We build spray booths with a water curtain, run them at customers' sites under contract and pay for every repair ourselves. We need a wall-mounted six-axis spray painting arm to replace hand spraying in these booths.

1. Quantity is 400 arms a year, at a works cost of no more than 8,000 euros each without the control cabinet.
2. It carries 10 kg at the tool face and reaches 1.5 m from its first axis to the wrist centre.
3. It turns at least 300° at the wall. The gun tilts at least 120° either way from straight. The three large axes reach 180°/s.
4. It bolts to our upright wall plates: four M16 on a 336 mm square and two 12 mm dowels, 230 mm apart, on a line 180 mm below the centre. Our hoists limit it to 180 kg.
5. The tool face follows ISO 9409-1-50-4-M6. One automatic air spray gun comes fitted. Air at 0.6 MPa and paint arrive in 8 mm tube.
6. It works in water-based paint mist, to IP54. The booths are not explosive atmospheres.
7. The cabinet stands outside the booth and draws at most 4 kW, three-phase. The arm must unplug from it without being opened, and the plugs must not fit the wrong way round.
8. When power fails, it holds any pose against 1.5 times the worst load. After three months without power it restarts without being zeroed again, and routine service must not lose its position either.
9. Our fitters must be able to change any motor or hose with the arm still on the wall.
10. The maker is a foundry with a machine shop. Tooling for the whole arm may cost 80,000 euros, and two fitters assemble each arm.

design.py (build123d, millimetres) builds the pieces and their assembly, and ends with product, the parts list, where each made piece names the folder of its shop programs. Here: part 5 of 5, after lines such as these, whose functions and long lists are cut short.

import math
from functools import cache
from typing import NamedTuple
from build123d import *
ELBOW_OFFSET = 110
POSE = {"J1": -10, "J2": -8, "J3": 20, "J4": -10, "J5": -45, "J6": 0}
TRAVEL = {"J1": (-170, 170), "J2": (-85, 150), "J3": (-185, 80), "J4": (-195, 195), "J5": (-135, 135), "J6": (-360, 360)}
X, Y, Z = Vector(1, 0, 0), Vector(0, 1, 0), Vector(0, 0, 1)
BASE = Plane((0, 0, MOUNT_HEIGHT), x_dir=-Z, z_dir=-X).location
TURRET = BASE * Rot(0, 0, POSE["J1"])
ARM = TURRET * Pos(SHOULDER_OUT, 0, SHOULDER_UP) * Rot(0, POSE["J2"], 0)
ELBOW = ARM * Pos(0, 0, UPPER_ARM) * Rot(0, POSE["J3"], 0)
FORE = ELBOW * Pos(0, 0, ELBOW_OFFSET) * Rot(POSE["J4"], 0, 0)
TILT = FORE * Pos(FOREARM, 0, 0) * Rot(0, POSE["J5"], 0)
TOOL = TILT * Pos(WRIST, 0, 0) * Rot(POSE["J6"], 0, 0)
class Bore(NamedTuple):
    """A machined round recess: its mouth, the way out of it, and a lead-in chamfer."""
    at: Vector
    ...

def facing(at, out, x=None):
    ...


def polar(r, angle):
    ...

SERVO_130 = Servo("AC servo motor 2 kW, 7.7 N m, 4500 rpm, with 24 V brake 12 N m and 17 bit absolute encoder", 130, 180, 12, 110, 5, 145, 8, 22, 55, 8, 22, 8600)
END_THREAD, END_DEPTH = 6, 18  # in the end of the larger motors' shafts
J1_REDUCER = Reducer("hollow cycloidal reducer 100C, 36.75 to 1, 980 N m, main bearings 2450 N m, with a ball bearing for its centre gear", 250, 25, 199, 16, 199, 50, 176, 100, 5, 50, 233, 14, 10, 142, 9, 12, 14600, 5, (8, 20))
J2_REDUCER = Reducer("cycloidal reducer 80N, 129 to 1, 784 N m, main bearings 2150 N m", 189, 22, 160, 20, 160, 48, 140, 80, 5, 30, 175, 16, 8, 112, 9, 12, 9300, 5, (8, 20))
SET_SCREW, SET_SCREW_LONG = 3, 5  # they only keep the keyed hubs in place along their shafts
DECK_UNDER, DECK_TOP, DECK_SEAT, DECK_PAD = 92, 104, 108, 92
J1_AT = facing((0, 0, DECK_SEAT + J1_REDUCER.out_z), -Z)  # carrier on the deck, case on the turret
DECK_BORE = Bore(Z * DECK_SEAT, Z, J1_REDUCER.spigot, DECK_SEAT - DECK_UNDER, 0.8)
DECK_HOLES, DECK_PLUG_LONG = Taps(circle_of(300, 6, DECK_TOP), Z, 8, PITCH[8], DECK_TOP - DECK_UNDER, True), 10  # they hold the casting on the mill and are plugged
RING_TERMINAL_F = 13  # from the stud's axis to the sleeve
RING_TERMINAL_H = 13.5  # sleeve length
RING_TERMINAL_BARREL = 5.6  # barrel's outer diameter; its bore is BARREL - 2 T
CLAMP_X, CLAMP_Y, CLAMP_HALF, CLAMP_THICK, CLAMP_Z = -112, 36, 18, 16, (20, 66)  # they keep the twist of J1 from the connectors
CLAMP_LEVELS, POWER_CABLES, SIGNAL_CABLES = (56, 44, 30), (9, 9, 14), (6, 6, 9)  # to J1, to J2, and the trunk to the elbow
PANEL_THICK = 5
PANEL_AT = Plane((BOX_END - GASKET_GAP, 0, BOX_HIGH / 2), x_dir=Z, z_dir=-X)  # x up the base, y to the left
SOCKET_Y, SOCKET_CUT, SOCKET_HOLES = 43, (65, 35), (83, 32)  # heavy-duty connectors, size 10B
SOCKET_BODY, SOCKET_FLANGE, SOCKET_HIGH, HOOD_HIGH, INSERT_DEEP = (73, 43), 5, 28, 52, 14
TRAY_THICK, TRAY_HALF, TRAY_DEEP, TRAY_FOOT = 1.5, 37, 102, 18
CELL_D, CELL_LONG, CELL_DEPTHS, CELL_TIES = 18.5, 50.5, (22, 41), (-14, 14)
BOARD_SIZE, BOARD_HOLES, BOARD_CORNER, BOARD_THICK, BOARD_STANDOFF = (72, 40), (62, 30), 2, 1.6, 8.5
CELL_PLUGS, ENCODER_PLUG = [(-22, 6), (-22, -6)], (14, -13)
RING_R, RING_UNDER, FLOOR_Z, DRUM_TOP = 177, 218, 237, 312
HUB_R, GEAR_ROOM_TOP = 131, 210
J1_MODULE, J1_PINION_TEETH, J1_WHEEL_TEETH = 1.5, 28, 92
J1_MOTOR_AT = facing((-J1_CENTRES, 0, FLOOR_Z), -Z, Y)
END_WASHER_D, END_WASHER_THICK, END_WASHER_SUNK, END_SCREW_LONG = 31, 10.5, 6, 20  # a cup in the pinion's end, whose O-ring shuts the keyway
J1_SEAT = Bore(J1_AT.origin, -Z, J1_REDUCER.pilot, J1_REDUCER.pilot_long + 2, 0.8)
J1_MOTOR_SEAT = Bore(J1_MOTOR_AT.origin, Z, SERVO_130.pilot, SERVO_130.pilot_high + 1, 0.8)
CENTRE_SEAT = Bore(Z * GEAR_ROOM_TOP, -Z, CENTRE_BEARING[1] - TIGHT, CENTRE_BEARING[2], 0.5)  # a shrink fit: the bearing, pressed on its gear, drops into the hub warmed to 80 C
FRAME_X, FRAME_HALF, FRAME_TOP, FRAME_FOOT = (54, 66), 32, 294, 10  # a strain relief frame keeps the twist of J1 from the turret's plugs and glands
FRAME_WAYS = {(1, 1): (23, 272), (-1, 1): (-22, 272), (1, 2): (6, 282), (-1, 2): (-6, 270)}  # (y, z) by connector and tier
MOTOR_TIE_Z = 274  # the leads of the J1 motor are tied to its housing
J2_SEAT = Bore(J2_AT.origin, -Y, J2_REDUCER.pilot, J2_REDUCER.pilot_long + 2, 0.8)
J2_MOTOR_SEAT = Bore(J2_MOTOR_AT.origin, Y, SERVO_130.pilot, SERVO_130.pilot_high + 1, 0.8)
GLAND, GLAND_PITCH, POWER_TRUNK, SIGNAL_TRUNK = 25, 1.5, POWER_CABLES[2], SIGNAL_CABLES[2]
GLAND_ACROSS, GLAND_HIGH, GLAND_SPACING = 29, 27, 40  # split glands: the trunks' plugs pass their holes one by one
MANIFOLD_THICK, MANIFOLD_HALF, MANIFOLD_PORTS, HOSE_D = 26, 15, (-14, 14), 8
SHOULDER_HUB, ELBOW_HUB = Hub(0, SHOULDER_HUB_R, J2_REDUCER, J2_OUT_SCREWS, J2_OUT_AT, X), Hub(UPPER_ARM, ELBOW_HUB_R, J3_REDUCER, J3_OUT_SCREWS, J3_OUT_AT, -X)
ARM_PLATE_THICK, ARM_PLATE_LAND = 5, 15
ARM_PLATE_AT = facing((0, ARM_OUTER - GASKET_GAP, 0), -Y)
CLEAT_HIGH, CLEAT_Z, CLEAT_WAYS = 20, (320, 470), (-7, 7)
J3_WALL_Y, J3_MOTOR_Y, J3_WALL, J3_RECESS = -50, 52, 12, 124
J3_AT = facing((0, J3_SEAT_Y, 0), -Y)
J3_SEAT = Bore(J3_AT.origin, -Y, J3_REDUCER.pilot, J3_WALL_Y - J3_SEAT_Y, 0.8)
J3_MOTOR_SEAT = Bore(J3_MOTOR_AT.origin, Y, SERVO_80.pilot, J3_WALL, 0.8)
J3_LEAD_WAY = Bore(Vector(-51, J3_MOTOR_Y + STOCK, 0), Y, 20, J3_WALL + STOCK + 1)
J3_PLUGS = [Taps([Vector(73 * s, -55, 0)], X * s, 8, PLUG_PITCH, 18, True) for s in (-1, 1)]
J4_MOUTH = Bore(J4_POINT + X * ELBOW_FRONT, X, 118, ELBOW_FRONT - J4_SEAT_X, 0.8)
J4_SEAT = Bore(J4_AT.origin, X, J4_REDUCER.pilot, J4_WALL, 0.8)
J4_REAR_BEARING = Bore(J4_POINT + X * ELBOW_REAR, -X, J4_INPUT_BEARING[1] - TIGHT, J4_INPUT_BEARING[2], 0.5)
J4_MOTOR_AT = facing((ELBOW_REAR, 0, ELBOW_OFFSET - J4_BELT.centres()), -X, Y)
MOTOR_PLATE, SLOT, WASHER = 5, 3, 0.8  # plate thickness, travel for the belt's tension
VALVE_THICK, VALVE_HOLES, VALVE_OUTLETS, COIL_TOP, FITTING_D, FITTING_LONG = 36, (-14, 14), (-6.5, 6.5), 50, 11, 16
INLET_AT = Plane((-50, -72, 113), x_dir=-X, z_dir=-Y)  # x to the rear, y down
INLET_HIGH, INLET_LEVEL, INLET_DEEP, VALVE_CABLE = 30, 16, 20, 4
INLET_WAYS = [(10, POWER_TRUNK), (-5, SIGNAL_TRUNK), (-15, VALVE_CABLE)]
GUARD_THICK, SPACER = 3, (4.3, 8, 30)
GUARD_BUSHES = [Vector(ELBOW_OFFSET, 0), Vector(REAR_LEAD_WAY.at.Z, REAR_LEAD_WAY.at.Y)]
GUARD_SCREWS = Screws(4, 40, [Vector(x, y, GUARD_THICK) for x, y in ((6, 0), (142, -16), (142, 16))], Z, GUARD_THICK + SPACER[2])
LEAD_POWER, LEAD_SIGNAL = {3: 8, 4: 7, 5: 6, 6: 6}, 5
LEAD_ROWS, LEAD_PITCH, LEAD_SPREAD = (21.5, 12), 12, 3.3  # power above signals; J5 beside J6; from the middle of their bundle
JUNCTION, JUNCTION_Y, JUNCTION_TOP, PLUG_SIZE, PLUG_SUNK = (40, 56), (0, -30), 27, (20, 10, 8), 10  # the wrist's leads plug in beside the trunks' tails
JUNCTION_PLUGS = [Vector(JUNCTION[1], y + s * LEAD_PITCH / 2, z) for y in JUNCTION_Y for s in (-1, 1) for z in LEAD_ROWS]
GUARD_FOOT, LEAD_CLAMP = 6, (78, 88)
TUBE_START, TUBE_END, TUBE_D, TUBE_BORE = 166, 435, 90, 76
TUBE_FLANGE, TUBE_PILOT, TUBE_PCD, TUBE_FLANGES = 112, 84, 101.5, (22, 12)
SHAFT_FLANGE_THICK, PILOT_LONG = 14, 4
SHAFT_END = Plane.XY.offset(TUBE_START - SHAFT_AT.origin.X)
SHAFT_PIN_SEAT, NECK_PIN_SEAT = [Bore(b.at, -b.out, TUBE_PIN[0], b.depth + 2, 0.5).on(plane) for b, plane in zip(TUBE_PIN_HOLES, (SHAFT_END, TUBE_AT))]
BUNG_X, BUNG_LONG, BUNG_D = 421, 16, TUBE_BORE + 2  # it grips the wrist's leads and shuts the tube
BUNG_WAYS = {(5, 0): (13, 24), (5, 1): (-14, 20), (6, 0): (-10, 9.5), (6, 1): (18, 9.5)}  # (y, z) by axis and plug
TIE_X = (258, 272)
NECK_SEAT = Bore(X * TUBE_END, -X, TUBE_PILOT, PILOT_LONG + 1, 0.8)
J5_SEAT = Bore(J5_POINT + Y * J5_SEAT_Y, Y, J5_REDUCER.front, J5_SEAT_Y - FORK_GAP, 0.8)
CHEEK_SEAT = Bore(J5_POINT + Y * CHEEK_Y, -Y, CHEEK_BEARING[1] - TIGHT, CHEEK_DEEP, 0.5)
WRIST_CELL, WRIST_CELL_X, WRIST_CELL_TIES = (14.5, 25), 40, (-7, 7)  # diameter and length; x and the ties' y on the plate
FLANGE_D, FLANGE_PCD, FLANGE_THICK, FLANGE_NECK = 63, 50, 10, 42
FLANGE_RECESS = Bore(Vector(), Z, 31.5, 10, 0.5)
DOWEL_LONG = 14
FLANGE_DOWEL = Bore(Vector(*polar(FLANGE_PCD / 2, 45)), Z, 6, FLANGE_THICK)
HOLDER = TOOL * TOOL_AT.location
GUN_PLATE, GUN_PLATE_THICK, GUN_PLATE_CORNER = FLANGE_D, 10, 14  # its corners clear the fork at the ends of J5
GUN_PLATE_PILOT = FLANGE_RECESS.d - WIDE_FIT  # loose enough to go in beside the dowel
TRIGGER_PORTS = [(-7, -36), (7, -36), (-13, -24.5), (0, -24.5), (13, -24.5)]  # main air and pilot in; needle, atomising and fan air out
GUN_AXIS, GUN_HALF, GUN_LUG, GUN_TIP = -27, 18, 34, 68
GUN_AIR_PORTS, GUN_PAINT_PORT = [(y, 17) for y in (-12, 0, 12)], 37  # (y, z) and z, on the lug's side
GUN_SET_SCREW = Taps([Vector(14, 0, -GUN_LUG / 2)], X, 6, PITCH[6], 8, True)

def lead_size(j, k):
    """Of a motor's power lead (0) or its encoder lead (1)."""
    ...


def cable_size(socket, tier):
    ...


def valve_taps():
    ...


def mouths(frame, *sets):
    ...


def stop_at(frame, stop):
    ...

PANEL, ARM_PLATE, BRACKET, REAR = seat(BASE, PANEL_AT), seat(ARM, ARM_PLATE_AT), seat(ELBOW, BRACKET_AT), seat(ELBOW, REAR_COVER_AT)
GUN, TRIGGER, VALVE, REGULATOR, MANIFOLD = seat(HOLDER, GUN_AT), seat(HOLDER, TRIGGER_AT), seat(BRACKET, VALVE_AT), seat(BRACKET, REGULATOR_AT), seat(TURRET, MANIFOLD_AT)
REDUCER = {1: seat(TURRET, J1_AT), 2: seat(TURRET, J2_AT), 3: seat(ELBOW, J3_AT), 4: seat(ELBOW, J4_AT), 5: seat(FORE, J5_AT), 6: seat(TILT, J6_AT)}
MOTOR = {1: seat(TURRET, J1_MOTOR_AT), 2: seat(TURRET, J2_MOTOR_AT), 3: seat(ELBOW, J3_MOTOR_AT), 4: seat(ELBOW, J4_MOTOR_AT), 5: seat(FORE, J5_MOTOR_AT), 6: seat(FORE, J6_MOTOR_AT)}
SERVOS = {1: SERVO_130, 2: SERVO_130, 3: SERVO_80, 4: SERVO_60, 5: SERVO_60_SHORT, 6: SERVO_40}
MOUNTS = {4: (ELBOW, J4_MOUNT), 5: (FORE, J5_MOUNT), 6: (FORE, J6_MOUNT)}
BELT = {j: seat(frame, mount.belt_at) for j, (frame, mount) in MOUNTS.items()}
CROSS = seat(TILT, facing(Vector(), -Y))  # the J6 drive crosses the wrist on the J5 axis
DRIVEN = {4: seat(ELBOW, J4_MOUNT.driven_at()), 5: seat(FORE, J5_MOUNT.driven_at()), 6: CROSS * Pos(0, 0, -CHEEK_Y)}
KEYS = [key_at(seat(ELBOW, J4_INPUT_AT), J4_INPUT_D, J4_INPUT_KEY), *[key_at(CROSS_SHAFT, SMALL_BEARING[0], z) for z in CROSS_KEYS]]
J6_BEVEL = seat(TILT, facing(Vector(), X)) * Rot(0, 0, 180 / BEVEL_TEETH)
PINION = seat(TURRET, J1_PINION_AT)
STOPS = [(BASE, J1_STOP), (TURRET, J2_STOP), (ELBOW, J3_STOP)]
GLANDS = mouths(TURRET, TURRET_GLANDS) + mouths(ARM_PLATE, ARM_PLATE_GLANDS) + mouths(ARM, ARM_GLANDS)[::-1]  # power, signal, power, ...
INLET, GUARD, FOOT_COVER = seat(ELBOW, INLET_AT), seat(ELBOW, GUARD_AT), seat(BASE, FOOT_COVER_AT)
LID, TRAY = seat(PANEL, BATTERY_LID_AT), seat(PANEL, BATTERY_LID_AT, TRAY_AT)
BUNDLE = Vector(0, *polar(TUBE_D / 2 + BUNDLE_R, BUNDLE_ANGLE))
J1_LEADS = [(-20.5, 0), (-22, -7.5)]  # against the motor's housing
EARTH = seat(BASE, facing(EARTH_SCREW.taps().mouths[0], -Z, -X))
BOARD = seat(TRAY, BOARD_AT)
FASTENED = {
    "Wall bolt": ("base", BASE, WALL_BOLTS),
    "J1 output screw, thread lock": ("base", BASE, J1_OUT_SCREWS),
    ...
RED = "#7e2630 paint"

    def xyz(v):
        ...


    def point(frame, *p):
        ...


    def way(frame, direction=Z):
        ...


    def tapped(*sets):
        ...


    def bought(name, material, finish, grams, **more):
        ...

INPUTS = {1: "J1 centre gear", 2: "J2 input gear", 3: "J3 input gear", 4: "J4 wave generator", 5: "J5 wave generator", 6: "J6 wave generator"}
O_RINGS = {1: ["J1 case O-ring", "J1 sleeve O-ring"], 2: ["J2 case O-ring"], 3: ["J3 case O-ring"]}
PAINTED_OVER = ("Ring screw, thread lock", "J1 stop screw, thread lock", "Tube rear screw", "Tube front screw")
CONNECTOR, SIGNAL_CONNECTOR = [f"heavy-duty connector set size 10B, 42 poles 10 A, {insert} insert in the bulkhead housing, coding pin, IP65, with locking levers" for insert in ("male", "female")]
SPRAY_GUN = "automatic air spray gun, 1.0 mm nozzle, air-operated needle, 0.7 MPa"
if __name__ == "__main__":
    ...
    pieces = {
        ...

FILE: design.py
        "Tube bung": bought(f"split rubber pipe seal for a {TUBE_BORE} mm bore, with four holes for {LEAD_POWER[5]} and {LEAD_SIGNAL} mm cable", "rubber EPDM", "black rubber", 85),
        "Guard spacer": bought("spacer sleeve {} x {} x {}".format(*SPACER), "steel", "zinc steel", 8.4),
        "Motor tie": bought("cable tie 4.8 x 530, heat-stabilised nylon, 220 N", "pa66", "black plastic", 3.5, flexible=True),
        "Connector socket": bought(CONNECTOR, "aluminium", "light grey paint", 190), "Connector hood": bought(CONNECTOR, "aluminium", "light grey paint", 210),
        "Signal socket": bought(SIGNAL_CONNECTOR, "aluminium", "light grey paint", 190), "Signal hood": bought(SIGNAL_CONNECTOR, "aluminium", "light grey paint", 210),
        "Backup cell": bought("lithium thionyl chloride primary cell ER18505, 3.6 V 4 Ah, with leads", "steel", "purple plastic", 28),
        "Cell tie": bought("cable tie 4.8 x 200, nylon, 220 N", "pa66", "natural white nylon", 1.2, flexible=True),
        "Wrist cell": bought("lithium thionyl chloride primary cell ER14250, 3.6 V 1.2 Ah, with fuse and two plug-in leads with a diode each", "steel", "purple plastic", 10),
        "Wrist cell tie": bought("cable tie 4.8 x 200, heat-stabilised nylon, 220 N", "pa66", "black plastic", 1.2, flexible=True),
        "Hose tie": bought("cable tie 4.8 x 370, nylon, 220 N", "pa66", "natural white nylon", 2.5, flexible=True),
        "Hose manifold": bought("two-way hose manifold with push-in fittings for 8 mm tube", "stainless steel 304", "stainless steel", 480),
        **{f"{name} cable clamp": bought("split strain relief frame with three grommets, for {}, {} and {} mm cable".format(*cables), "PA6", "black plastic", 32) for name, cables in (("Power", POWER_CABLES), ("Signal", SIGNAL_CABLES))},
        "Hose cleat": bought("twin hose cleat for 8 mm tube", "PP", "black plastic", 13),
        "Solenoid valve": bought("pneumatic solenoid valve 3/2, 24 V DC 2.5 W, with through port and push-in fittings", "aluminium", "aluminium", 190, threads=tapped(valve_taps())),
        "Paint regulator": bought("paint pressure regulator 0 to 0.4 MPa, with fittings for 8 mm tube", "stainless steel 304", "stainless steel", 560, threads=tapped(valve_taps())),
        "Trigger valve": bought("air-piloted gun valve with two flow screws and push-in fittings", "aluminium", "nickel", 160),
        "Spray gun body": bought(SPRAY_GUN, "aluminium", "black paint", 360, threads=tapped(GUN_SET_SCREW)),
        "Spray gun air cap": bought(SPRAY_GUN, "brass", "chrome", 75), "Spray gun needle knob": bought(SPRAY_GUN, "brass", "chrome", 35),
        "Standoff": {"bought": "STANDOFF M3x10"}, "Flange dowel": {"bought": f"ISO2338 {FLANGE_DOWEL.d}x{DOWEL_LONG}"}, "Pinion screw, thread lock": {"bought": f"ISO10642 M{END_THREAD}x{END_SCREW_LONG}"},
        "Gun set screw, thread lock": {"bought": f"ISO4026 M{GUN_SET_SCREW.size}x{GUN_SET_SCREW.depth}"},
        **{f"{name} set screw, thread lock": {"bought": f"ISO4026 M{SET_SCREW}x{SET_SCREW_LONG}"} for name in ("Bevel", "Motor pulley", "Driven pulley")},
        **{name: {"bought": f"ISO4762 M{s.size}x{s.length}", "finish": RED if name in PAINTED_OVER else "blackened steel"} for name, (_, _, s) in FASTENED.items()},
    }

    # ------------------------------------------------------------ bodies, joints and drives
    COUNTS = {name: len(s.seats) for name, (_, _, s) in FASTENED.items()} | {f"J{j} plate washer": len(mount.screws.seats) for j, (_, mount) in MOUNTS.items()}
    COUNTS |= {name: 2 for name in ("Backup cell", "Cell tie", "Wrist cell tie", "J1 grease plug", "Hose cleat", "Hose tie", "Wrist cover", "Wrist gasket", "Liner bush", "Tube dowel", "J5 input bearing", "J6 input bearing",
                                    "Cross shaft bearing outer ring", "Cross shaft bearing inner ring", "J1 main bearing", "J2 main bearing", "J3 main bearing")}
    COUNTS |= {"Standoff": 4, "Deck plug": len(DECK_HOLES.mouths), "Guard spacer": len(GUARD_SCREWS.seats), "Lead plug": len(JUNCTION_PLUGS)}

    def copies(*names):
        """All copies of each piece, or the one copy that is named."""
        return [copy for name in names for copy in ([name] if name[-2] == "-" or name[0] == "@" else [f"{name}-{k + 1}" for k in range(COUNTS.get(name, 1))])]

    def motor(j):
        return [f"J{j} motor {part}" for part in ("stator", "brake", "encoder")]

    def case(j):
        return [f"J{j} reducer case", f"J{j} main bearing", f"J{j} reducer seal", *O_RINGS.get(j, [])[:1]]

    def stop(k):
        return [f"Limit block-{k}", f"Stop buffer-{k}", f"Stop washer-{k}"]

    def belt_stage(j):
        return [*motor(j), f"J{j} motor plate", f"J{j} plate washer", f"J{j} belt"]

    def belt_rotor(j):
        return [f"J{j} motor rotor", f"J{j} motor pulley", f"Motor pulley set screw, thread lock-{j - 3}"]

    def driven(j):
        return [f"J{j} driven pulley", f"Driven pulley set screw, thread lock-{j - 3}"]

    members = {
        "base": ["Base", "J1 reducer output", "J1 input bearing", "J1 sleeve O-ring", "J1 cable sleeve", *stop(1), "Deck plug", "Earth lug", "Earth lug sleeve", "Power cable clamp", "Signal cable clamp",
                 "Connector panel", "Panel gasket", "Connector socket", "Connector hood", "Signal socket", "Signal hood", "Battery lid", "Battery gasket", "Cell tray", "Backup cell", "Cell tie", "Standoff", "Battery board",
                 "Foot cover", "Foot gasket", "Reducer dowel-1"],
        "turret": ["Turret", "Turret hood", "Hood gasket", "Shoulder cap", "Shoulder gasket", *motor(1), *motor(2), *case(1), *case(2), *stop(2), "J1 shaft seal", "J2 shaft seal", "J1 grease plug", "Grease plug-1", "Grease plug-2",
                   "Power gland-1", "Signal gland-1", "Hose manifold", "Pinion seal", "J1 gear bearing outer ring", "Turret cable clamp", "Motor tie"],
        "upper arm": ["Upper arm", "J2 reducer output", "J3 reducer output", "Shoulder lid", "Elbow lid", "Harness cover", "Harness gasket", "Hose cleat", "Power gland-2", "Power gland-3", "Signal gland-2", "Signal gland-3",
                      "J2 load ring", "J3 load ring", "Reducer dowel-2", "J3 dowel"],
        "elbow": ["Elbow housing", "Elbow cap", "Elbow gasket", "Elbow rear cover", "Rear gasket", "Harness inlet", *motor(3), *case(3), *case(4), *belt_stage(4), *stop(3), "J3 shaft seal", "Grease plug-3", "Grease plug-4",
                  "J4 input bearing outer ring", "J4 bearing cap", "J4 support bearing outer ring", "J4 shaft seal", "Valve bracket", "Solenoid valve", "Paint regulator", "Belt guard", "Guard spacer", "Liner bush", "Lead clamp", "Plug block", "Lead plug"],
        "forearm": ["Wrist housing", "Forearm tube", "J4 shaft", "J4 reducer output", "J4 support bearing inner ring", "Cable liner", "Hose tie", "Wrist cover", "Wrist gasket", *case(5), *belt_stage(5), *belt_stage(6), "J5 support bearing outer ring",
                    "J5 support seal", "J5 input bearing-1", "Tube dowel", "Tube bung", "Wrist cell", "Wrist cell tie"],
        "tilting body": ["Tilting body", "J5 reducer output", "Trunnion", "J5 support bearing inner ring", "Cross shaft bearing outer ring", "Cross shaft seal", *case(6), "J5 input bearing-2", "J6 input bearing", "Grease plug-5"],
        "tool": ["Tool flange", "J6 reducer output", "Flange dowel", "Gun plate", "Gun post", "Gun rod", "Trigger valve", "Spray gun body", "Spray gun air cap", "Spray gun needle knob", "Gun set screw, thread lock"],
        "J1 input": [INPUTS[1], "J1 gear bearing inner ring"],
        "J1 rotor": ["J1 motor rotor", "J1 pinion", "Pinion washer", "Pinion O-ring", "Pinion screw, thread lock"],
        "J2 rotor": ["J2 motor rotor", INPUTS[2], "Gear sealing ring-1"],
        "J3 rotor": ["J3 motor rotor", INPUTS[3], "Gear sealing ring-2"],
        "J4 input": [INPUTS[4], "J4 input shaft", "J4 input bearing inner ring", "Shaft key-1", *driven(4)],
        "J5 input": [INPUTS[5], *driven(5)],
        "J6 input": [INPUTS[6], "Bevel gear-2", "Bevel set screw, thread lock-2"],
        "J6 cross shaft": ["Cross shaft", "Cross shaft bearing inner ring", "Bevel gear-1", "Bevel set screw, thread lock-1", "Shaft key-2", "Shaft key-3", *driven(6)],
        **{f"J{j} rotor": belt_rotor(j) for j in MOUNTS},
    }
    LINKS = list(members)[:7]
    AXES = {1: (TURRET, Z), 2: (ARM, Y), 3: (ELBOW, Y), 4: (FORE, X), 5: (TILT, Y), 6: (TOOL, X)}
    RATIOS = {1: -36.75, 2: -129, 3: 126, 4: -50, 5: 80, 6: -50}  # about the reducer's own axis
    RATINGS = {1: (790, 1960, 200), 2: (780, 1960, 200), 3: (245, 610, 200), 4: (39, 82, 370), 5: (34, 74, 370), 6: (11, 30, 600)}  # rated and peak N m, degrees a second

    def hinge(name, on, moves, frame, axis=Z, **more):
        return {"name": name, "type": "hinge", "on": on, "moves": moves, "at": xyz(frame.position), "axis": way(frame, axis), **more}

    def spinner(body, on, frame):
        return hinge(body, on, body, frame)

    joints = [hinge(f"J{j}", LINKS[j - 1], LINKS[j], *AXES[j], range=[end - POSE[f"J{j}"] for end in TRAVEL[f"J{j}"]]) for j in AXES]
    joints += [spinner(f"J{j} rotor", on, MOTOR[j]) for j, on in zip(AXES, ("turret", "turret", "elbow", "elbow", "forearm", "forearm"))]
    joints += [spinner(f"J{j} input", on, REDUCER[j]) for j, on in ((1, "turret"), (4, "elbow"), (5, "forearm"), (6, "tilting body"))] + [spinner("J6 cross shaft", "tilting body", CROSS)]
    couples = [{"follows": f"J{j} rotor" if j in (2, 3) else f"J{j} input", "drive": f"J{j}", "ratio": RATIOS[j], "between": copies(INPUTS[j], f"J{j} reducer output"), "unit": True} for j in AXES]
    couples += [{"follows": "J1 rotor", "drive": "J1 input", "ratio": -J1_WHEEL_TEETH / J1_PINION_TEETH, "between": copies("J1 pinion", INPUTS[1])},
                {"follows": "J6 cross shaft", "drive": "J6 input", "ratio": -1, "between": ["Bevel gear-1", "Bevel gear-2"]}]
    # J5 also rolls the cross shaft under the J6 belt, and the controller turns the J6 motor to match; a couple has one driver only
    couples += [{"follows": f"J{j} rotor", "drive": drive, "between": copies(f"J{j} motor pulley", f"J{j} driven pulley"), "belt": f"J{j} belt-1"} for j, drive in zip(MOUNTS, ("J4 input", "J5 input", "J6 cross shaft"))]
    drives = [{"joint": f"J{j}", "by": copies(f"J{j} motor stator", f"J{j} motor rotor"), "rated": rated, "peak": peak, "speed": speed, "brake": True} for j, (rated, peak, speed) in RATINGS.items()]
    drives[-1]["with"] = "J5"
    pressed = [("J1 shaft seal", "Turret"), ("J2 shaft seal", "Turret"), ("J3 shaft seal", "Elbow housing"), ("J4 shaft seal", "J4 bearing cap"), ("Standoff", "Cell tray"), ("Flange dowel", "Gun plate"),
               ("J4 input bearing outer ring", "Elbow housing"), ("J4 input bearing inner ring", "J4 input shaft"), ("J4 support bearing outer ring", "J4 bearing cap"), ("J4 support bearing inner ring", "J4 shaft"),
               ("J5 support bearing outer ring", "Wrist housing"), ("J5 support bearing inner ring", "Trunnion"), ("Cross shaft bearing outer ring", "Trunnion"), ("Cross shaft bearing inner ring", "Cross shaft"),
               ("J1 gear bearing outer ring", "Turret"), ("J1 gear bearing inner ring", INPUTS[1]), ("Pinion seal", "Turret"), ("Cross shaft seal", "Trunnion"), ("Liner bush", "Belt guard"), ("Tube bung", "Forearm tube"),
               ("Reducer dowel-1", "J1 reducer output"), ("Reducer dowel-2", "J2 reducer output"), ("J3 dowel", "J3 reducer output"), ("Tube dowel", "Forearm tube"), ("J5 support seal", "Wrist housing"),
               *[(f"Stop buffer-{k}", f"Limit block-{k}") for k in (1, 2, 3)]]
    joins = [[copy, *copies(host), "press"] for piece, host in pressed for copy in copies(piece)]
    joins += [["Cable liner-1", "J4 shaft-1", "glue"], ["Gun rod-1", "Gun post-1", "clamp"], ["Motor tie-1", "J1 motor stator-1", "tie"]]
    joins += [[tie, held, "tie"] for tie in copies("Wrist cell tie") for held in copies("Wrist cell", "J5 motor plate")]
    joins += [[tie, held, "tie"] for tie in copies("Cell tie") for held in copies("Backup cell", "Cell tray")] + [[tie, "Forearm tube-1", "tie"] for tie in copies("Hose tie")]

    # ------------------------------------------------------------ order of assembly
    def put(names, frame=BASE, direction=Z, travel=40):
        return {"put": copies(*([names] if isinstance(names, str) else names)), "from": way(frame, direction), "travel": travel}

    def screw_in(*names):
        return [put(name, FASTENED[name][1], FASTENED[name][2].out, FASTENED[name][2].length + 5) for name in names]

    def screw_sideways(name):
        """Each screw is brought in toward the middle of its circle, and then goes into its hole."""
        _, frame, screws = FASTENED[name]
        return [{"put": [copy], "path": [way(frame, screws.out * (screws.length + 5)), way(frame, Vector(p.X, p.Y))]} for copy, p in zip(copies(name), screws.seats)]

    def in_place(name, how):
        return [{"put": [copy], "in_place": how} for copy in copies(name)]

    def group(name, first, steps, frame, direction, travel):
        """Built on the bench, then put in as one."""
        return [{"group": name, "steps": [{"put": copies(*first)}, *steps]}, put("@" + name, frame, direction, travel)]

    def whole_motor(j):
        return [*motor(j), f"J{j} motor rotor"]

    def whole_reducer(j):
        return [*case(j), f"J{j} reducer output", *O_RINGS.get(j, [])[1:]] + [INPUTS[j]] * (j > 3) + [f"J{j} input bearing"] * (j in (1, 5, 6))

    def rings(name, k=1):
        return [f"{name} {ring} ring-{k}" for ring in ("outer", "inner")]

    def fit_stop(k):
        at = stop_at(*STOPS[k - 1])
        return [*[put(copy, at, Z, 50) for copy in stop(k)], *screw_in(f"J{k} stop screw, thread lock")]

    def fit_reducer(j, pin, travel):
        """Its pin is pressed in on the bench, with the back of the carrier on the anvil."""
        return [*group(f"J{j} reducer", whole_reducer(j), [put(pin, REDUCER[j], Z, 15)], REDUCER[j], Z, travel), *screw_in(f"J{j} case screw, thread lock")]

    def fit_geared_motor(j, travel):
        steps = [put(INPUTS[j], MOTOR[j], Z, 60), put(f"Gear sealing ring-{j - 1}", MOTOR[j], Z, travel), *screw_in(f"J{j} gear screw, thread lock")]
        return [*group(f"J{j} motor", whole_motor(j), steps, MOTOR[j], -Z, travel), *screw_in(f"J{j} motor screw")]

    def fit_pulley(names, frame):
        return [put(names[0], frame, Z, 25), put(names[1], frame, Y, 15)]

    def fit_belt_motor(j):
        steps = [put(f"J{j} motor plate", MOTOR[j]), *screw_in(f"J{j} motor screw"), *fit_pulley(belt_rotor(j)[1:], BELT[j])]
        return [*group(f"J{j} motor", whole_motor(j), steps, MOTOR[j], Z, 140), put(f"J{j} plate washer", MOTOR[j], Z, 10), *screw_in(f"J{j} plate screw")]

    def fit_cover(gasket, cover, screws):
        frame = FASTENED[screws][1]
        return [put(gasket, frame, Z, 130), put(cover, frame, Z, 130), *screw_in(screws)]

    def one_by_one(names, places):
        return [put(name, at, Z, 20) for name, at in zip(copies(*names), places)]

    # A belt is "wound": with its motor plate slid in, it is hooked over the motor's pulley and slid onto the open side of the driven one; then the plate is drawn back and screwed tight
    # The flanges of the tube, the trunnion and the J5 and J6 reducers are set in liquid gasket
    order = [
        {"put": ["Base-1"]}, put("Deck plug", BASE, Z, 15), put(["Earth lug", "Earth lug sleeve"], EARTH, Z, 15), *screw_in("Earth screw"), *fit_stop(1),
        *group("turret", ["Turret"], [*group("centre gear", [INPUTS[1]], [put(rings("J1 gear bearing"), TURRET, Z, 15)], TURRET, -Z, 70), put(["J1 shaft seal", "Pinion seal"], TURRET, Z, 30),
                                      *fit_reducer(1, "Reducer dowel-1", 90)], BASE, Z, 130), *screw_in("J1 output screw, thread lock"),
        put("J1 cable sleeve", BASE, -Z, 240), *screw_in("Sleeve screw"),
        *group("J1 motor", whole_motor(1), [put("J1 pinion", PINION, Z, 55), *group("pinion cup", ["Pinion washer"], [put("Pinion O-ring", PINION, -Z, 10)], PINION, Z, 20), put("Pinion screw, thread lock", PINION)], TURRET, Z, 150), *screw_in("J1 motor screw"), put("J1 grease plug", TURRET, Z, 15),
        {"put": ["Turret cable clamp-1"], "path": [way(TURRET, Z * 3), way(TURRET, X * -16), way(TURRET, Z * 120)]}, *screw_in("Turret clamp screw", "Ring screw, thread lock"), *in_place("Motor tie", "tied"),
        put("J2 shaft seal", TURRET, Y, 80), *fit_reducer(2, "Reducer dowel-2", 70), *fit_geared_motor(2, 200), put(["Grease plug-1", "Grease plug-2"], TURRET, Y, 15), *fit_stop(2),
        put("Upper arm", ARM, -Y, 50), put("J2 load ring", ARM, -Y, 55), *screw_in("J2 output screw, thread lock"), put("Shoulder lid", ARM, -Y), *screw_in("Shoulder lid screw"),
        *group("elbow", ["Elbow housing"], [put("J3 shaft seal", ELBOW, -Y, 70), *fit_reducer(3, "J3 dowel", 60), *fit_geared_motor(3, 230),
                                            *one_by_one(["Grease plug-3", "Grease plug-4"], mouths(ELBOW, *J3_PLUGS)), *fit_stop(3)], ARM, Y, 60),
        put("J3 load ring", ARM, -Y, 55), *screw_in("J3 output screw, thread lock"), put("Elbow lid", ARM, -Y), *screw_in("Elbow lid screw"),
        *group("J4 reducer", whole_reducer(4), [put("J4 input shaft", ELBOW, -X), *screw_in("J4 input screw, thread lock")], ELBOW, X, 230), *screw_in("J4 case screw, thread lock"), put(rings("J4 input bearing"), ELBOW, -X),
        *fit_belt_motor(4), put("Shaft key-1", KEYS[0], Z, 5), *fit_pulley(driven(4), DRIVEN[4]), *in_place("J4 belt", "wound"),
        *group("J4 shaft", ["J4 shaft"], [*group("J4 bearing cap", ["J4 bearing cap"], [put("J4 shaft seal", FORE, X)], FORE, -X, 70), put(rings("J4 support bearing"), FORE, -X, 50), put("Cable liner", FORE, -X)], FORE, X, 230),
        *screw_in("J4 output screw, thread lock", "Bearing cap screw"),
        *group("tube", ["Forearm tube"], [put("Tube dowel-1", FORE, -X, 10), put("Tube dowel-2", FORE, X, 10)], FORE, X, 40), *screw_sideways("Tube rear screw"), put("Tube bung", FORE, X, 25),
        put("Guard spacer", GUARD), *group("belt guard", ["Belt guard"], [put("Liner bush", GUARD, -Z, 15), put(["Plug block", "Lead plug"], GUARD), *screw_in("Plug block screw")], GUARD, Z, 40),
        *screw_in("Guard screw"), put("Lead clamp", GUARD), *screw_in("Lead clamp screw"),

        *group("wrist", ["Wrist housing"], [
            put("J5 support seal", FORE, -Y), *group("tilting body", ["Tilting body"], [put("Grease plug-5", TILT, -X, 15)], TILT, X, 130),
            *group("J5 reducer", whole_reducer(5), fit_pulley(driven(5), DRIVEN[5]), FORE, Y, 40), *screw_in("J5 case screw, thread lock", "J5 output screw, thread lock"),
            *group("trunnion", ["Trunnion"], [put("Cross shaft seal", CROSS, Z, 15), put(rings("Cross shaft bearing", 1), CROSS, -Z, 10), put("Cross shaft", CROSS, Z, 45), put(rings("Cross shaft bearing", 2), CROSS, Z, 35),
                                              put(["Shaft key-2", "Shaft key-3"], CROSS, X, 5), put("Bevel gear-1", CROSS, -Z, 20), put("Bevel set screw, thread lock-1", CROSS, Y, 10), *fit_pulley(driven(6), DRIVEN[6])], CROSS, Z, 60),
            *screw_in("Trunnion screw"), put(rings("J5 support bearing"), FORE, -Y),
            *group("J6 reducer", whole_reducer(6), [put("Bevel gear-2", J6_BEVEL, -Z, 20), put("Bevel set screw, thread lock-2", J6_BEVEL, Y, 10)], TILT, X, 65), *screw_in("J6 case screw, thread lock"),
            put("Tool flange", TOOL, X), *screw_in("J6 output screw, thread lock"), *fit_belt_motor(5), *fit_belt_motor(6), *in_place("J5 belt", "wound"), *in_place("J6 belt", "wound"),
            put("Wrist cell", MOTOR[5], Z, 60), *in_place("Wrist cell tie", "tied")], FORE, X, 40),
        *screw_sideways("Tube front screw"),
        *group("connector panel", ["Connector panel"], [put(["Connector socket", "Connector hood"], PANEL), put(["Signal socket", "Signal hood"], PANEL), *screw_in("Socket screw, thread lock"), put("Panel gasket", PANEL, -Z, 20)], PANEL, Z, 40),
        *screw_in("Panel screw"), put(["Power cable clamp", "Signal cable clamp"], BASE, -Z, 90), *screw_in("Cable clamp screw"), *fit_cover("Foot gasket", "Foot cover", "Foot cover screw"), put("Battery gasket", LID, Z, 110),
        *group("battery drawer", ["Battery lid"], [put("Cell tray", TRAY, -Z, 20), *screw_in("Tray screw, thread lock"), put("Standoff", TRAY, -Y, 15), put("Battery board", BOARD), *screw_in("Board screw"),
                                                   put("Backup cell", TRAY, Y), *in_place("Cell tie", "tied")], LID, Z, 210), *screw_in("Battery lid screw"),
        *one_by_one(["Power gland-1", "Signal gland-1"], GLANDS), *fit_cover("Harness gasket", "Harness cover", "Harness cover screw"),
        *one_by_one(["Power gland-2", "Signal gland-2", "Power gland-3", "Signal gland-3"], GLANDS[2:]),
        *fit_cover("Hood gasket", "Turret hood", "Hood screw"), *fit_cover("Shoulder gasket", "Shoulder cap", "Shoulder cap screw"), *fit_cover("Elbow gasket", "Elbow cap", "Elbow cap screw"),
        put("Harness inlet", INLET, Z, 6), *screw_in("Inlet screw"), *fit_cover("Rear gasket", "Elbow rear cover", "Rear cover screw"),
        *fit_cover("Wrist gasket-1", "Wrist cover-1", "Left wrist cover screw"), *fit_cover("Wrist gasket-2", "Wrist cover-2", "Right wrist cover screw"),
        put("Hose manifold", MANIFOLD), *screw_in("Manifold screw, thread lock"), put("Hose cleat", ARM_PLATE), *screw_in("Cleat screw, thread lock"), put("Valve bracket", BRACKET), *screw_in("Bracket screw, thread lock"),
        put(["Solenoid valve", "Paint regulator"], VALVE, Z, 25), *screw_in("Valve screw"),
        *group("gun holder", ["Gun plate"], [put("Flange dowel", HOLDER, -Z, 15), put("Gun post", HOLDER), *screw_in("Post screw")], HOLDER, Z, 20), *screw_in("Gun plate screw"), put("Gun rod", HOLDER, -Y, 50), *screw_in("Post clamp screw"),
        put("Trigger valve", TRIGGER), *screw_in("Trigger valve screw"), put(["Spray gun body", "Spray gun air cap", "Spray gun needle knob"], GUN), put("Gun set screw, thread lock", GUN, X, 15), *in_place("Hose tie", "tied"),
        *screw_sideways("Wall bolt"),  # on site, into a steel plate, while the robot hangs from two hoist rings in the turret
    ]

    # ------------------------------------------------------------ cables and hoses
    # The controller's cabinet stands outside the booth and ends at the two connectors of the base.
    # The arm is a general-purpose one with no purge: it is for water-based paint, and not rated for an explosive atmosphere.
    # Motor rails: six servo drivers, three-phase 200 V; peak 27 A for J1 and J2 (three contacts a phase), 13 A for J3 (two), 8 A for J4, 5 A for J5, 3 A for J6. Power connector, motor leads, power trunk.
    # Cores: 1.5 mm2 for J1 to J3, 0.75 for J4, 0.5 for J5 and J6, 0.34 for the brakes. The trunks' tails plug straight into the J3 and J4 motors; only J5 and J6 pass the plug block.
    # The harness is made on a bench, of robot cable for torsion, with the jackets left off where it twists in J1 and J4. It is clamped on both sides of each joint.
    # Brake rail: 24 V 3 A from the cabinet's supply through one relay a brake, in the motor leads. The stop buttons and the door switch there drop the drivers' torque and these relays.
    # Encoder rail: 5 V 1 A from the drivers, with one serial pair an axis. Signal connector, encoder leads, signal trunk.
    # Backup rail: 3.6 V 1 mA from two cells through the battery board's diodes, to the signal connector and on in the encoder leads.
    # The wrist's own cell feeds the J5 and J6 encoders at their plugs, through a diode each, while their leads are unplugged at the plug block.
    # Gun rail: 24 V 0.1 A from the cabinet's output board, in the signal trunk to the solenoid valve; it drops with the stop circuit.
    # The cabinet's breakers and drivers protect these rails; each cell has its fuse, on the battery board or, in the wrist, at the cell.
    # Earth: from the power connector's frame to the base's own screw, as a core to each motor's frame, and by the power trunk's screen and glands to turret and upper arm.
    # Air passes the solenoid valve's through port to the trigger valve; its switched port pilots that valve, which opens the needle and the atomising and fan air.
    # Paint passes the regulator to the gun, in an antistatic hose that earths the gun. The two feed hoses that hang from the booth to the manifold are left out
    def leg(body, frame, radius, *corners):
        return [(body, point(frame, p), radius) for p in corners]

    def route(d, finish, *legs):
        """A cable along corners, each rounded by its leg's radius, or by what the straights leave."""
        bodies, corners, radii = zip(*[corner for part in legs for corner in part])
        runs = [b - a for a, b in zip(corners, corners[1:])]
        turns = [0] + [math.tan(math.radians(a.get_angle(b)) / 2) for a, b in zip(runs, runs[1:])] + [0]
        room = [run.length / max(0.001, turns[k] + turns[k + 1]) for k, run in enumerate(runs)]
        through = [(bodies[0], corners[0], runs[0])]
        for k in range(1, len(runs)):
            reach = turns[k] * min(radii[k], room[k - 1], room[k])
            through += [(bodies[k], corners[k] + run.normalized() * side * reach, run) for side, run in ((-1, runs[k - 1]), (1, runs[k]))]
        through += [(bodies[-1], corners[-1], runs[-1])]
        kept = [a for a, b in zip(through, through[1:]) if (a[1] - b[1]).length > 1] + through[-1:]
        return {"d": d, "finish": finish, "through": [[body, xyz(p), xyz(run.normalized())] for body, p, run in kept]}

    def from_base(socket, tier, angle, top):
        """From the power connector (1) or the signal connector (-1), through its clamp and up through the sleeve of J1."""
        (x, y), start = polar(11.5, angle), PANEL_AT.from_local_coords((20 * (1 - tier), socket * SOCKET_Y, PANEL_THICK - INSERT_DEEP))
        d, low = cable_size(socket, tier), CLAMP_LEVELS[tier]
        return leg("base", BASE, 4 * d, start, start + X * 50, *[(CLAMP_X + u, socket * CLAMP_Y, low) for u in (-52, 18)], (x, y, low)) + leg("turret", TURRET, 3 * d, (x, y, top))

    def through_frame(socket, tier, angle, *corners):
        """From the base and through the turret's clamp."""
        y, z = FRAME_WAYS[socket, tier]
        return from_base(socket, tier, angle, z) + leg("turret", TURRET, 3 * cable_size(socket, tier), *[(FRAME_X[0] - 6, y, z)] * (tier == 1), *[(x, y, z) for x in corners[:1]], *corners[1:])

    def j1_lead(k, angle, straight):
        """From the base and under the tie round its motor."""
        socket, (x, y), top = (1, -1)[k], J1_LEADS[k], J1_MOTOR_AT.from_local_coords(SERVO_130.plug(k)).Z
        return route(cable_size(socket, 0), (ORANGE, GREEN)[k], from_base(socket, 0, angle, FLOOR_Z + 7), leg("turret", TURRET, 30, (x, y, MOTOR_TIE_Z - 10), (x, y, top)), to_plug(1, "turret", k, (0, 1, 0), straight))

    def to_plug(j, body, k, side, straight):
        end = SERVOS[j].plug(k, side)
        return leg(body, MOTOR[j], 30, end + Vector(side) * straight, end)

    def trunk(k, d, angle):
        """Along the upper arm to the elbow: power (0) or signals (1)."""
        turret, plate_gland, edge = GLANDS[k::2]
        side = (1, -1)[k]
        return route(d, BLACK, through_frame(side, 2, angle, 112), leg("turret", turret, 3 * d, (0, 0, -38)),
                     leg("turret", turret, FREE, (0, 0, GLAND_HIGH), (0, 0, 150 + 35 * k)), leg("upper arm", ARM, FREE, (-150 - 20 * k, -268 - 30 * k, -30 - 10 * k)), leg("upper arm", plate_gland, FREE, (0, 0, 95 + 30 * k), (0, 0, GLAND_HIGH)),
                     leg("upper arm", plate_gland, 3.1 * d, (0, 0, -56 + 16 * k)), leg("upper arm", edge, 3.3 * d, (0, 0, -80 + 25 * k)), leg("upper arm", edge, FREE, (0, 0, GLAND_HIGH), (0, 0, 80 - 10 * k)),
                     leg("upper arm", ARM, FREE, (-125, -275 - 16 * k, 465 - 35 * k), (-80 - 25 * k, -265 - 16 * k, 575 - 35 * k)), leg("elbow", ELBOW, FREE, (-112 - 18 * k, -92, -42 - 14 * k)),
                     leg("elbow", INLET, FREE, *[(x, INLET_WAYS[k][0], INLET_LEVEL) for x in (78 + 18 * k, 18, 4)]))

    def from_inlet(d, x, z, *corners):
        """A tail of a trunk, through the window under the inlet."""
        return leg("elbow", ELBOW, 3 * d, (x, INLET_AT.origin.Y - INLET_LEVEL, z), *corners)

    def past_j4_motor(j, k, x, wall_x, under, *corners):
        """Down the corner behind the J4 motor and under it, well clear of the shafts of J3 and J4."""
        return from_inlet(lead_size(j, k), x, 101 + 7 * k, (x, -44, 101 + 7 * k), (wall_x, -34, 64), (wall_x, -34, 35), (wall_x, -16, under), *corners)

    def j3_lead(k):
        z = (-4.5, 4)[k]
        return route(lead_size(3, k), (ORANGE, GREEN)[k], past_j4_motor(3, k, -44 + 6 * k, -52.5 + 6.5 * k, z, (J3_LEAD_WAY.at.X, J3_MOTOR_Y + 8, z)), to_plug(3, "elbow", k, (0, 0, 1), 14))

    def j4_lead(k):
        x, under, end = (-62, -41)[k], (3, 10)[k], J4_MOTOR_AT.from_local_coords(SERVOS[4].plug(k, (0, 0, 1)))
        rise = [(x, 15, under), (x, end.Y + 4.5, end.Z)] if k == 0 else [(x, end.Y, under), *[(end.X - 15, end.Y, z) for z in (30, end.Z)]]
        return route(lead_size(4, k), (ORANGE, GREEN)[k], past_j4_motor(4, k, (-52, -39)[k], x, under, *rise, end))

    def to_block(j, k, bush):
        """From a bush of the guard to a plug: the liner's (0) or that of the tails (1)."""
        plug, at = JUNCTION_PLUGS[4 * bush + 2 * (j - 5) + k], GUARD_BUSHES[bush] + Vector((1, -1)[k], (-1, 1)[j - 5]) * LEAD_SPREAD
        end = plug + X * (PLUG_SIZE[0] - PLUG_SUNK)
        return at, leg("elbow", GUARD, 3 * lead_size(j, k), at + Z * plug.Z, Vector((LEAD_CLAMP[1] + 2, end.X + 8)[bush], end.Y, end.Z), end)

    def wrist_tail(j, k):
        at, above = to_block(j, k, 1)
        x = -47 + 7 * (j - 5)
        return route(lead_size(j, k), (ORANGE, GREEN)[k], from_inlet(lead_size(j, k), x, at.X, (x, at.Y, at.X)), above)

    def wrist_lead(j, k):
        """From the plug block and its clamp, through the hollow J4 and the bung."""
        at, above = to_block(j, k, 0)
        inside = [(200, at.Y, at.X - ELBOW_OFFSET), *[(x, *BUNG_WAYS[j, k]) for x in (BUNG_X - 40, BUNG_X + BUNG_LONG + 8)]]
        return route(lead_size(j, k), (ORANGE, GREEN)[k], above[::-1], leg("forearm", FORE, 60, *inside), to_plug(j, "forearm", k, (0, 1, 0), 21 if j == 5 else 8))

    def cell_lead(k, end):
        """The plus (1) or minus (-1) lead of a cell, to its plug on the board."""
        pin, depth, y = Vector(CELL_PLUGS[k]) + X * 1.25 * end, -CELL_DEPTHS[k], TRAY_THICK + CELL_D / 2
        return route(1.5, ("black rubber", "red rubber")[end > 0], leg("base", TRAY, 5, (end * CELL_LONG / 2, y, depth), (end * (34 - 2 * k), y, depth), (end * (34 - 2 * k), 2 * y, -60)),
                     leg("base", BOARD, 5, pin + Z * 13, pin + Z * (BOARD_THICK + 7)))

    def wrist_cell_lead(end, *legs):
        """From an end of the wrist's cell, round the tail of the J5 motor plate."""
        x, y, z = WRIST_CELL_X, WRIST_CELL[1] / 2, MOTOR_PLATE + WRIST_CELL[0] / 2
        return route(2, BLACK, leg("forearm", MOTOR[5], 5, (x, end * y, z), (x, end * 20, z), (63, end * 20, z)), *legs)

    def supply_hose(k, finish, bow, *legs):
        """From the manifold, in a loop behind the shoulder that lasts for all of J2, and along the upper arm."""
        port, x, y = Vector(MANIFOLD_PORTS[k], MANIFOLD_HALF + FITTING_LONG, MANIFOLD_THICK - 10), CLEAT_WAYS[k], ARM_PLATE_AT.origin.Y - ARM_PLATE_THICK - CLEAT_HIGH / 2
        return route(HOSE_D, finish, leg("turret", MANIFOLD, FREE, port, port + Y * 30), leg("upper arm", ARM, FREE, *bow, (x - 60, -370 + x, -10), (x + 45, -360 + x, 100), (x + 45, y - 25, 215)), leg("upper arm", ARM, 60, (x, y, CLEAT_Z[0] - 35), (x, y, CLEAT_Z[1] + 60)), *legs)

    def forearm_hose(d, finish, start, outlet, shift, *legs):
        """From the elbow's bracket, under the ties, and in a loop round the wrist."""
        tied = [X * x + BUNDLE + Vector(shift) for x in (TIE_X[0] - 35, TIE_X[1] + 25)]
        return route(d, finish, leg("elbow", start, FREE, (0, outlet, -FITTING_LONG), (0, outlet, -50)), leg("forearm", FORE, FREE, *[Vector(p) + 2 * Vector(shift) for p in J4_LOOP]), leg("forearm", FORE, 50, *tied),
                     leg("forearm", FORE, FREE, *[Vector(p) + Vector(shift) for p in WRIST_LOOP]), *legs)

    def to_trigger(k, straight=45):
        return leg("tool", TRIGGER, FREE, (*TRIGGER_PORTS[k], -FITTING_LONG - straight), (*TRIGGER_PORTS[k], -FITTING_LONG))

    def gun_hose(k):
        port = Vector(GUN_AXIS + GUN_HALF - 1 + FITTING_LONG, *GUN_AIR_PORTS[k])
        return route(6, BLUE, to_trigger(2 + k, 85 + 6 * k)[::-1], leg("tool", HOLDER, FREE, (42 + 6 * k, -30, 150), (40 + 14 * k, -38, 235 + 6 * k)), leg("tool", GUN, FREE, port + X * 60, port))

    BLACK, ORANGE, GREEN, BLUE, PALE = "black rubber", "orange rubber", "green rubber", "#2436c8 plastic", "#e4e2ee plastic"
    FREE = 400
    J4_LOOP = [(85, 95, 205), (150, 95, 205)]  # enough to wind round the forearm at the ends of its range
    WRIST_LOOP = [(370, -42, 52), (480, -74, 78), (592, -78, 72), (628, -45, 185), (634, -25, 300), (668, 25, 255), (722, -15, 160)]
    PAINT_PORT = Vector(GUN_AXIS + 13 + FITTING_LONG, 0, GUN_PAINT_PORT)
    cables = [
        j1_lead(0, 150, 65), j1_lead(1, 210, 85),
        route(POWER_CABLES[1], ORANGE, through_frame(1, 1, 90, 100, (120, 15, 380), (120, 106, 380)), to_plug(2, "turret", 0, (0, -1, 0), 55)),
        route(SIGNAL_CABLES[1], GREEN, through_frame(-1, 1, 270, 90, (98, -22, 310), (142, 0, 392), (142, 115, 392), (108, 141.6, 415)), to_plug(2, "turret", 1, (0, -1, 0), 36)),
        trunk(0, POWER_TRUNK, 30), trunk(1, SIGNAL_TRUNK, 330),
        *[lead(k) for lead in (j3_lead, j4_lead) for k in (0, 1)], *[lead(j, k) for lead in (wrist_tail, wrist_lead) for j in (5, 6) for k in (0, 1)],
        route(VALVE_CABLE, BLACK, leg("elbow", INLET, 16, *[(x, INLET_WAYS[2][0], INLET_LEVEL) for x in (4, 40)]), leg("elbow", ELBOW, FREE, (-95, -86, 200)), leg("elbow", VALVE, FREE, (37, 0, VALVE_THICK + 45), (37, 0, VALVE_THICK + 14))),
        route(4, "#9cc020 rubber", leg("base", PANEL, 20, (10, SOCKET_Y - 11, PANEL_THICK - INSERT_DEEP), (10, SOCKET_Y - 11, -75)), leg("base", BASE, 20, (-190, 20, 66)),
              leg("base", EARTH, 20, *[(RING_TERMINAL_F + x, 0, RING_TERMINAL_BARREL / 2) for x in (30, RING_TERMINAL_H)])),  # protective earth
        *[cell_lead(k, end) for k in (0, 1) for end in (1, -1)],
        wrist_cell_lead(-1, leg("forearm", MOTOR[5], 5, (63, -14, -6)), to_plug(5, "forearm", 1, (0, 0, 1), 57.7)),
        wrist_cell_lead(1, to_plug(6, "forearm", 1, (0, 0, -1), 20)),
        route(4, BLACK, leg("base", BOARD, 12, Vector(ENCODER_PLUG) + Z * (BOARD_THICK + 6), Vector(ENCODER_PLUG) + Z * 20),  # long enough to draw the lid out
              leg("base", PANEL, 12, (10, 18, -118), (36, -22, -112), (30, -SOCKET_Y + 10, -45), (10, -SOCKET_Y + 10, -25), (10, -SOCKET_Y + 10, PANEL_THICK - INSERT_DEEP))),
        supply_hose(0, PALE, [(-262, -190, -110), (-200, -200, -50), (-105, -205, 10)], leg("elbow", ELBOW, FREE, (20, -235, 90), (-40, -90, 215), (-85, 5, 240), (-160, 32, 205), (-215, 112, 200), (-128, 85, 200)),
                    leg("elbow", REGULATOR, FREE, (0, 0, VALVE_THICK + FITTING_LONG + 22), (0, 0, VALVE_THICK + FITTING_LONG))),
        supply_hose(1, BLUE, [(-222, -195, -135), (-170, -200, -85), (-90, -205, -30)], leg("elbow", ELBOW, FREE, (20, -220, 80), (-100, -100, 170)),
                    leg("elbow", VALVE, FREE, (0, 0, VALVE_THICK + FITTING_LONG + 50), (0, 0, VALVE_THICK + FITTING_LONG))),
        forearm_hose(HOSE_D, PALE, REGULATOR, 0, (0, -1.8, 4.6), leg("tool", FORE, FREE, (810, -30, 108), (900, -30, 125)), leg("tool", GUN, FREE, PAINT_PORT + X * 60, PAINT_PORT)),
        forearm_hose(HOSE_D, BLUE, VALVE, VALVE_OUTLETS[1], (0, 4.9, -0.6), to_trigger(0)),
        forearm_hose(6, BLUE, VALVE, VALVE_OUTLETS[0], (0, -3, -3.8), to_trigger(1)),
        route(20, BLACK, leg("forearm", FORE, FREE, *WRIST_LOOP[:4], (632, -32, 262))),  # spiral wrap round the hoses
        *[gun_hose(k) for k in range(3)],
    ]

    # ------------------------------------------------------------ tolerances
    def held(bore, **bands):
        return {"at": xyz(bore.at - bore.out * bore.depth / 2), "d": bore.d, **bands}

    def drawing(face, pilot, *features):
        """Datum A is the face that the piece seats on, datum B its pilot."""
        return {"general": "ISO 2768-mK", "datums": [xyz(face), xyz(pilot)], "features": list(features)}

    def seats(face, pilot, *in_line, apart=(), pins=()):
        """Bores in line with the first pilot, bores on other axes, and dowel holes."""
        skin = facing(pilot.at, pilot.out).from_local_coords((pilot.d / 2, 0, -pilot.depth / 2))
        placed = [held(bore, size="H7", position=band) for bores, band in ((in_line, IN_LINE), (apart, APART)) for bore in bores]
        return drawing(face, skin, held(pilot, size="H7"), *placed, *[held(bore, position=BY_PILOT) for bore in pins])

    IN_LINE, APART, BY_PILOT = 0.04, 0.1, 0.035
    tolerances = {
        "Base": seats(Vector(DECK_PAD - 4, 0, DECK_SEAT), DECK_BORE, pins=[J1_REDUCER.pin_seat(J1_AT)]),
        "Turret": seats(J1_AT.origin + X * (HUB_R - 4), J1_SEAT, CENTRE_SEAT, apart=[J1_MOTOR_SEAT, J2_SEAT, J2_MOTOR_SEAT]),
        "Upper arm": seats(SHOULDER_HUB.bores()[1].at + X * 75, SHOULDER_HUB.bores()[1], pins=[J2_REDUCER.pin_seat(SHOULDER_HUB.at)]),
        "Elbow housing": seats(J3_AT.origin + X * 66, J3_SEAT, J3_MOTOR_SEAT, J4_SEAT, J4_MOUTH, J4_REAR_BEARING),
        "Wrist housing": seats(J5_SEAT.at + X * 44, J5_SEAT, CHEEK_SEAT, NECK_SEAT, pins=[NECK_PIN_SEAT]),
        "J4 shaft": seats(SHAFT_END.origin + X * (TUBE_FLANGE / 2 - 1), Bore(SHAFT_END.origin, Z, TUBE_PILOT, PILOT_LONG + 1), pins=[SHAFT_PIN_SEAT]),
        **{name: drawing((FLANGE_PCD / 2, FLANGE_PCD / 4, 0), (r, 0, -PILOT_LONG / 2), {"at": xyz(FLANGE_DOWEL.at + Z * z), "position": BY_PILOT})
           for name, r, z in (("Tool flange", FLANGE_RECESS.d / 2, -FLANGE_THICK / 2), ("Gun plate", GUN_PLATE_PILOT / 2, GUN_PLATE_THICK / 2))},
    }

    product = {
        "name": "Wall-mounted six-axis spray painting robot arm",
        "yearly": 400,
        "pieces": pieces,
        "bodies": {body: copies(*names, *[name for name, (on, _, _) in FASTENED.items() if on == body]) for body, names in members.items()},
        "joins": joins,
        "joints": joints,
        "couples": couples,
        "drives": drives,
        "tools": [{"on": "Tool flange-1", "at": xyz(TOOL.position), "payload_kg": 10}],
        "order": order,
        "cables": cables,
        "show": [
            *[{"move": dict(zip(POSE, angles)), "seconds": seconds} for angles, seconds in (
                ((-5, -6, 9, -8, -13, 16), 0.3), ((-26, 3, -1, -37, -28, 24), 0.5), ((33, -5, 8, 25, -12, -29), 1.2), ((35, 1, 22, 32, -34, -18), 0.4), ((-26, 7, 14, -30, -40, 15), 1.2),
                ((4, 8, 5, 6, -84, -2), 0.7), ((-5, -6, 9, -8, -13, 16), 0.6), ((6, 4, 8, 9, 60, 3), 0.8), ((0, 0, 0, 0, 0, 0), 0.6))],
        ],
        "tolerances": tolerances,
        "stands": False,
        "mounted": copies("Base", "Wall bolt"),  # the wall's plate and its two dowels are left out
        "spec": {"grams": 163000, "ip": 54, "watts": 4000, "mates": [["Tool flange-1", "PCD 50"]]},
    }
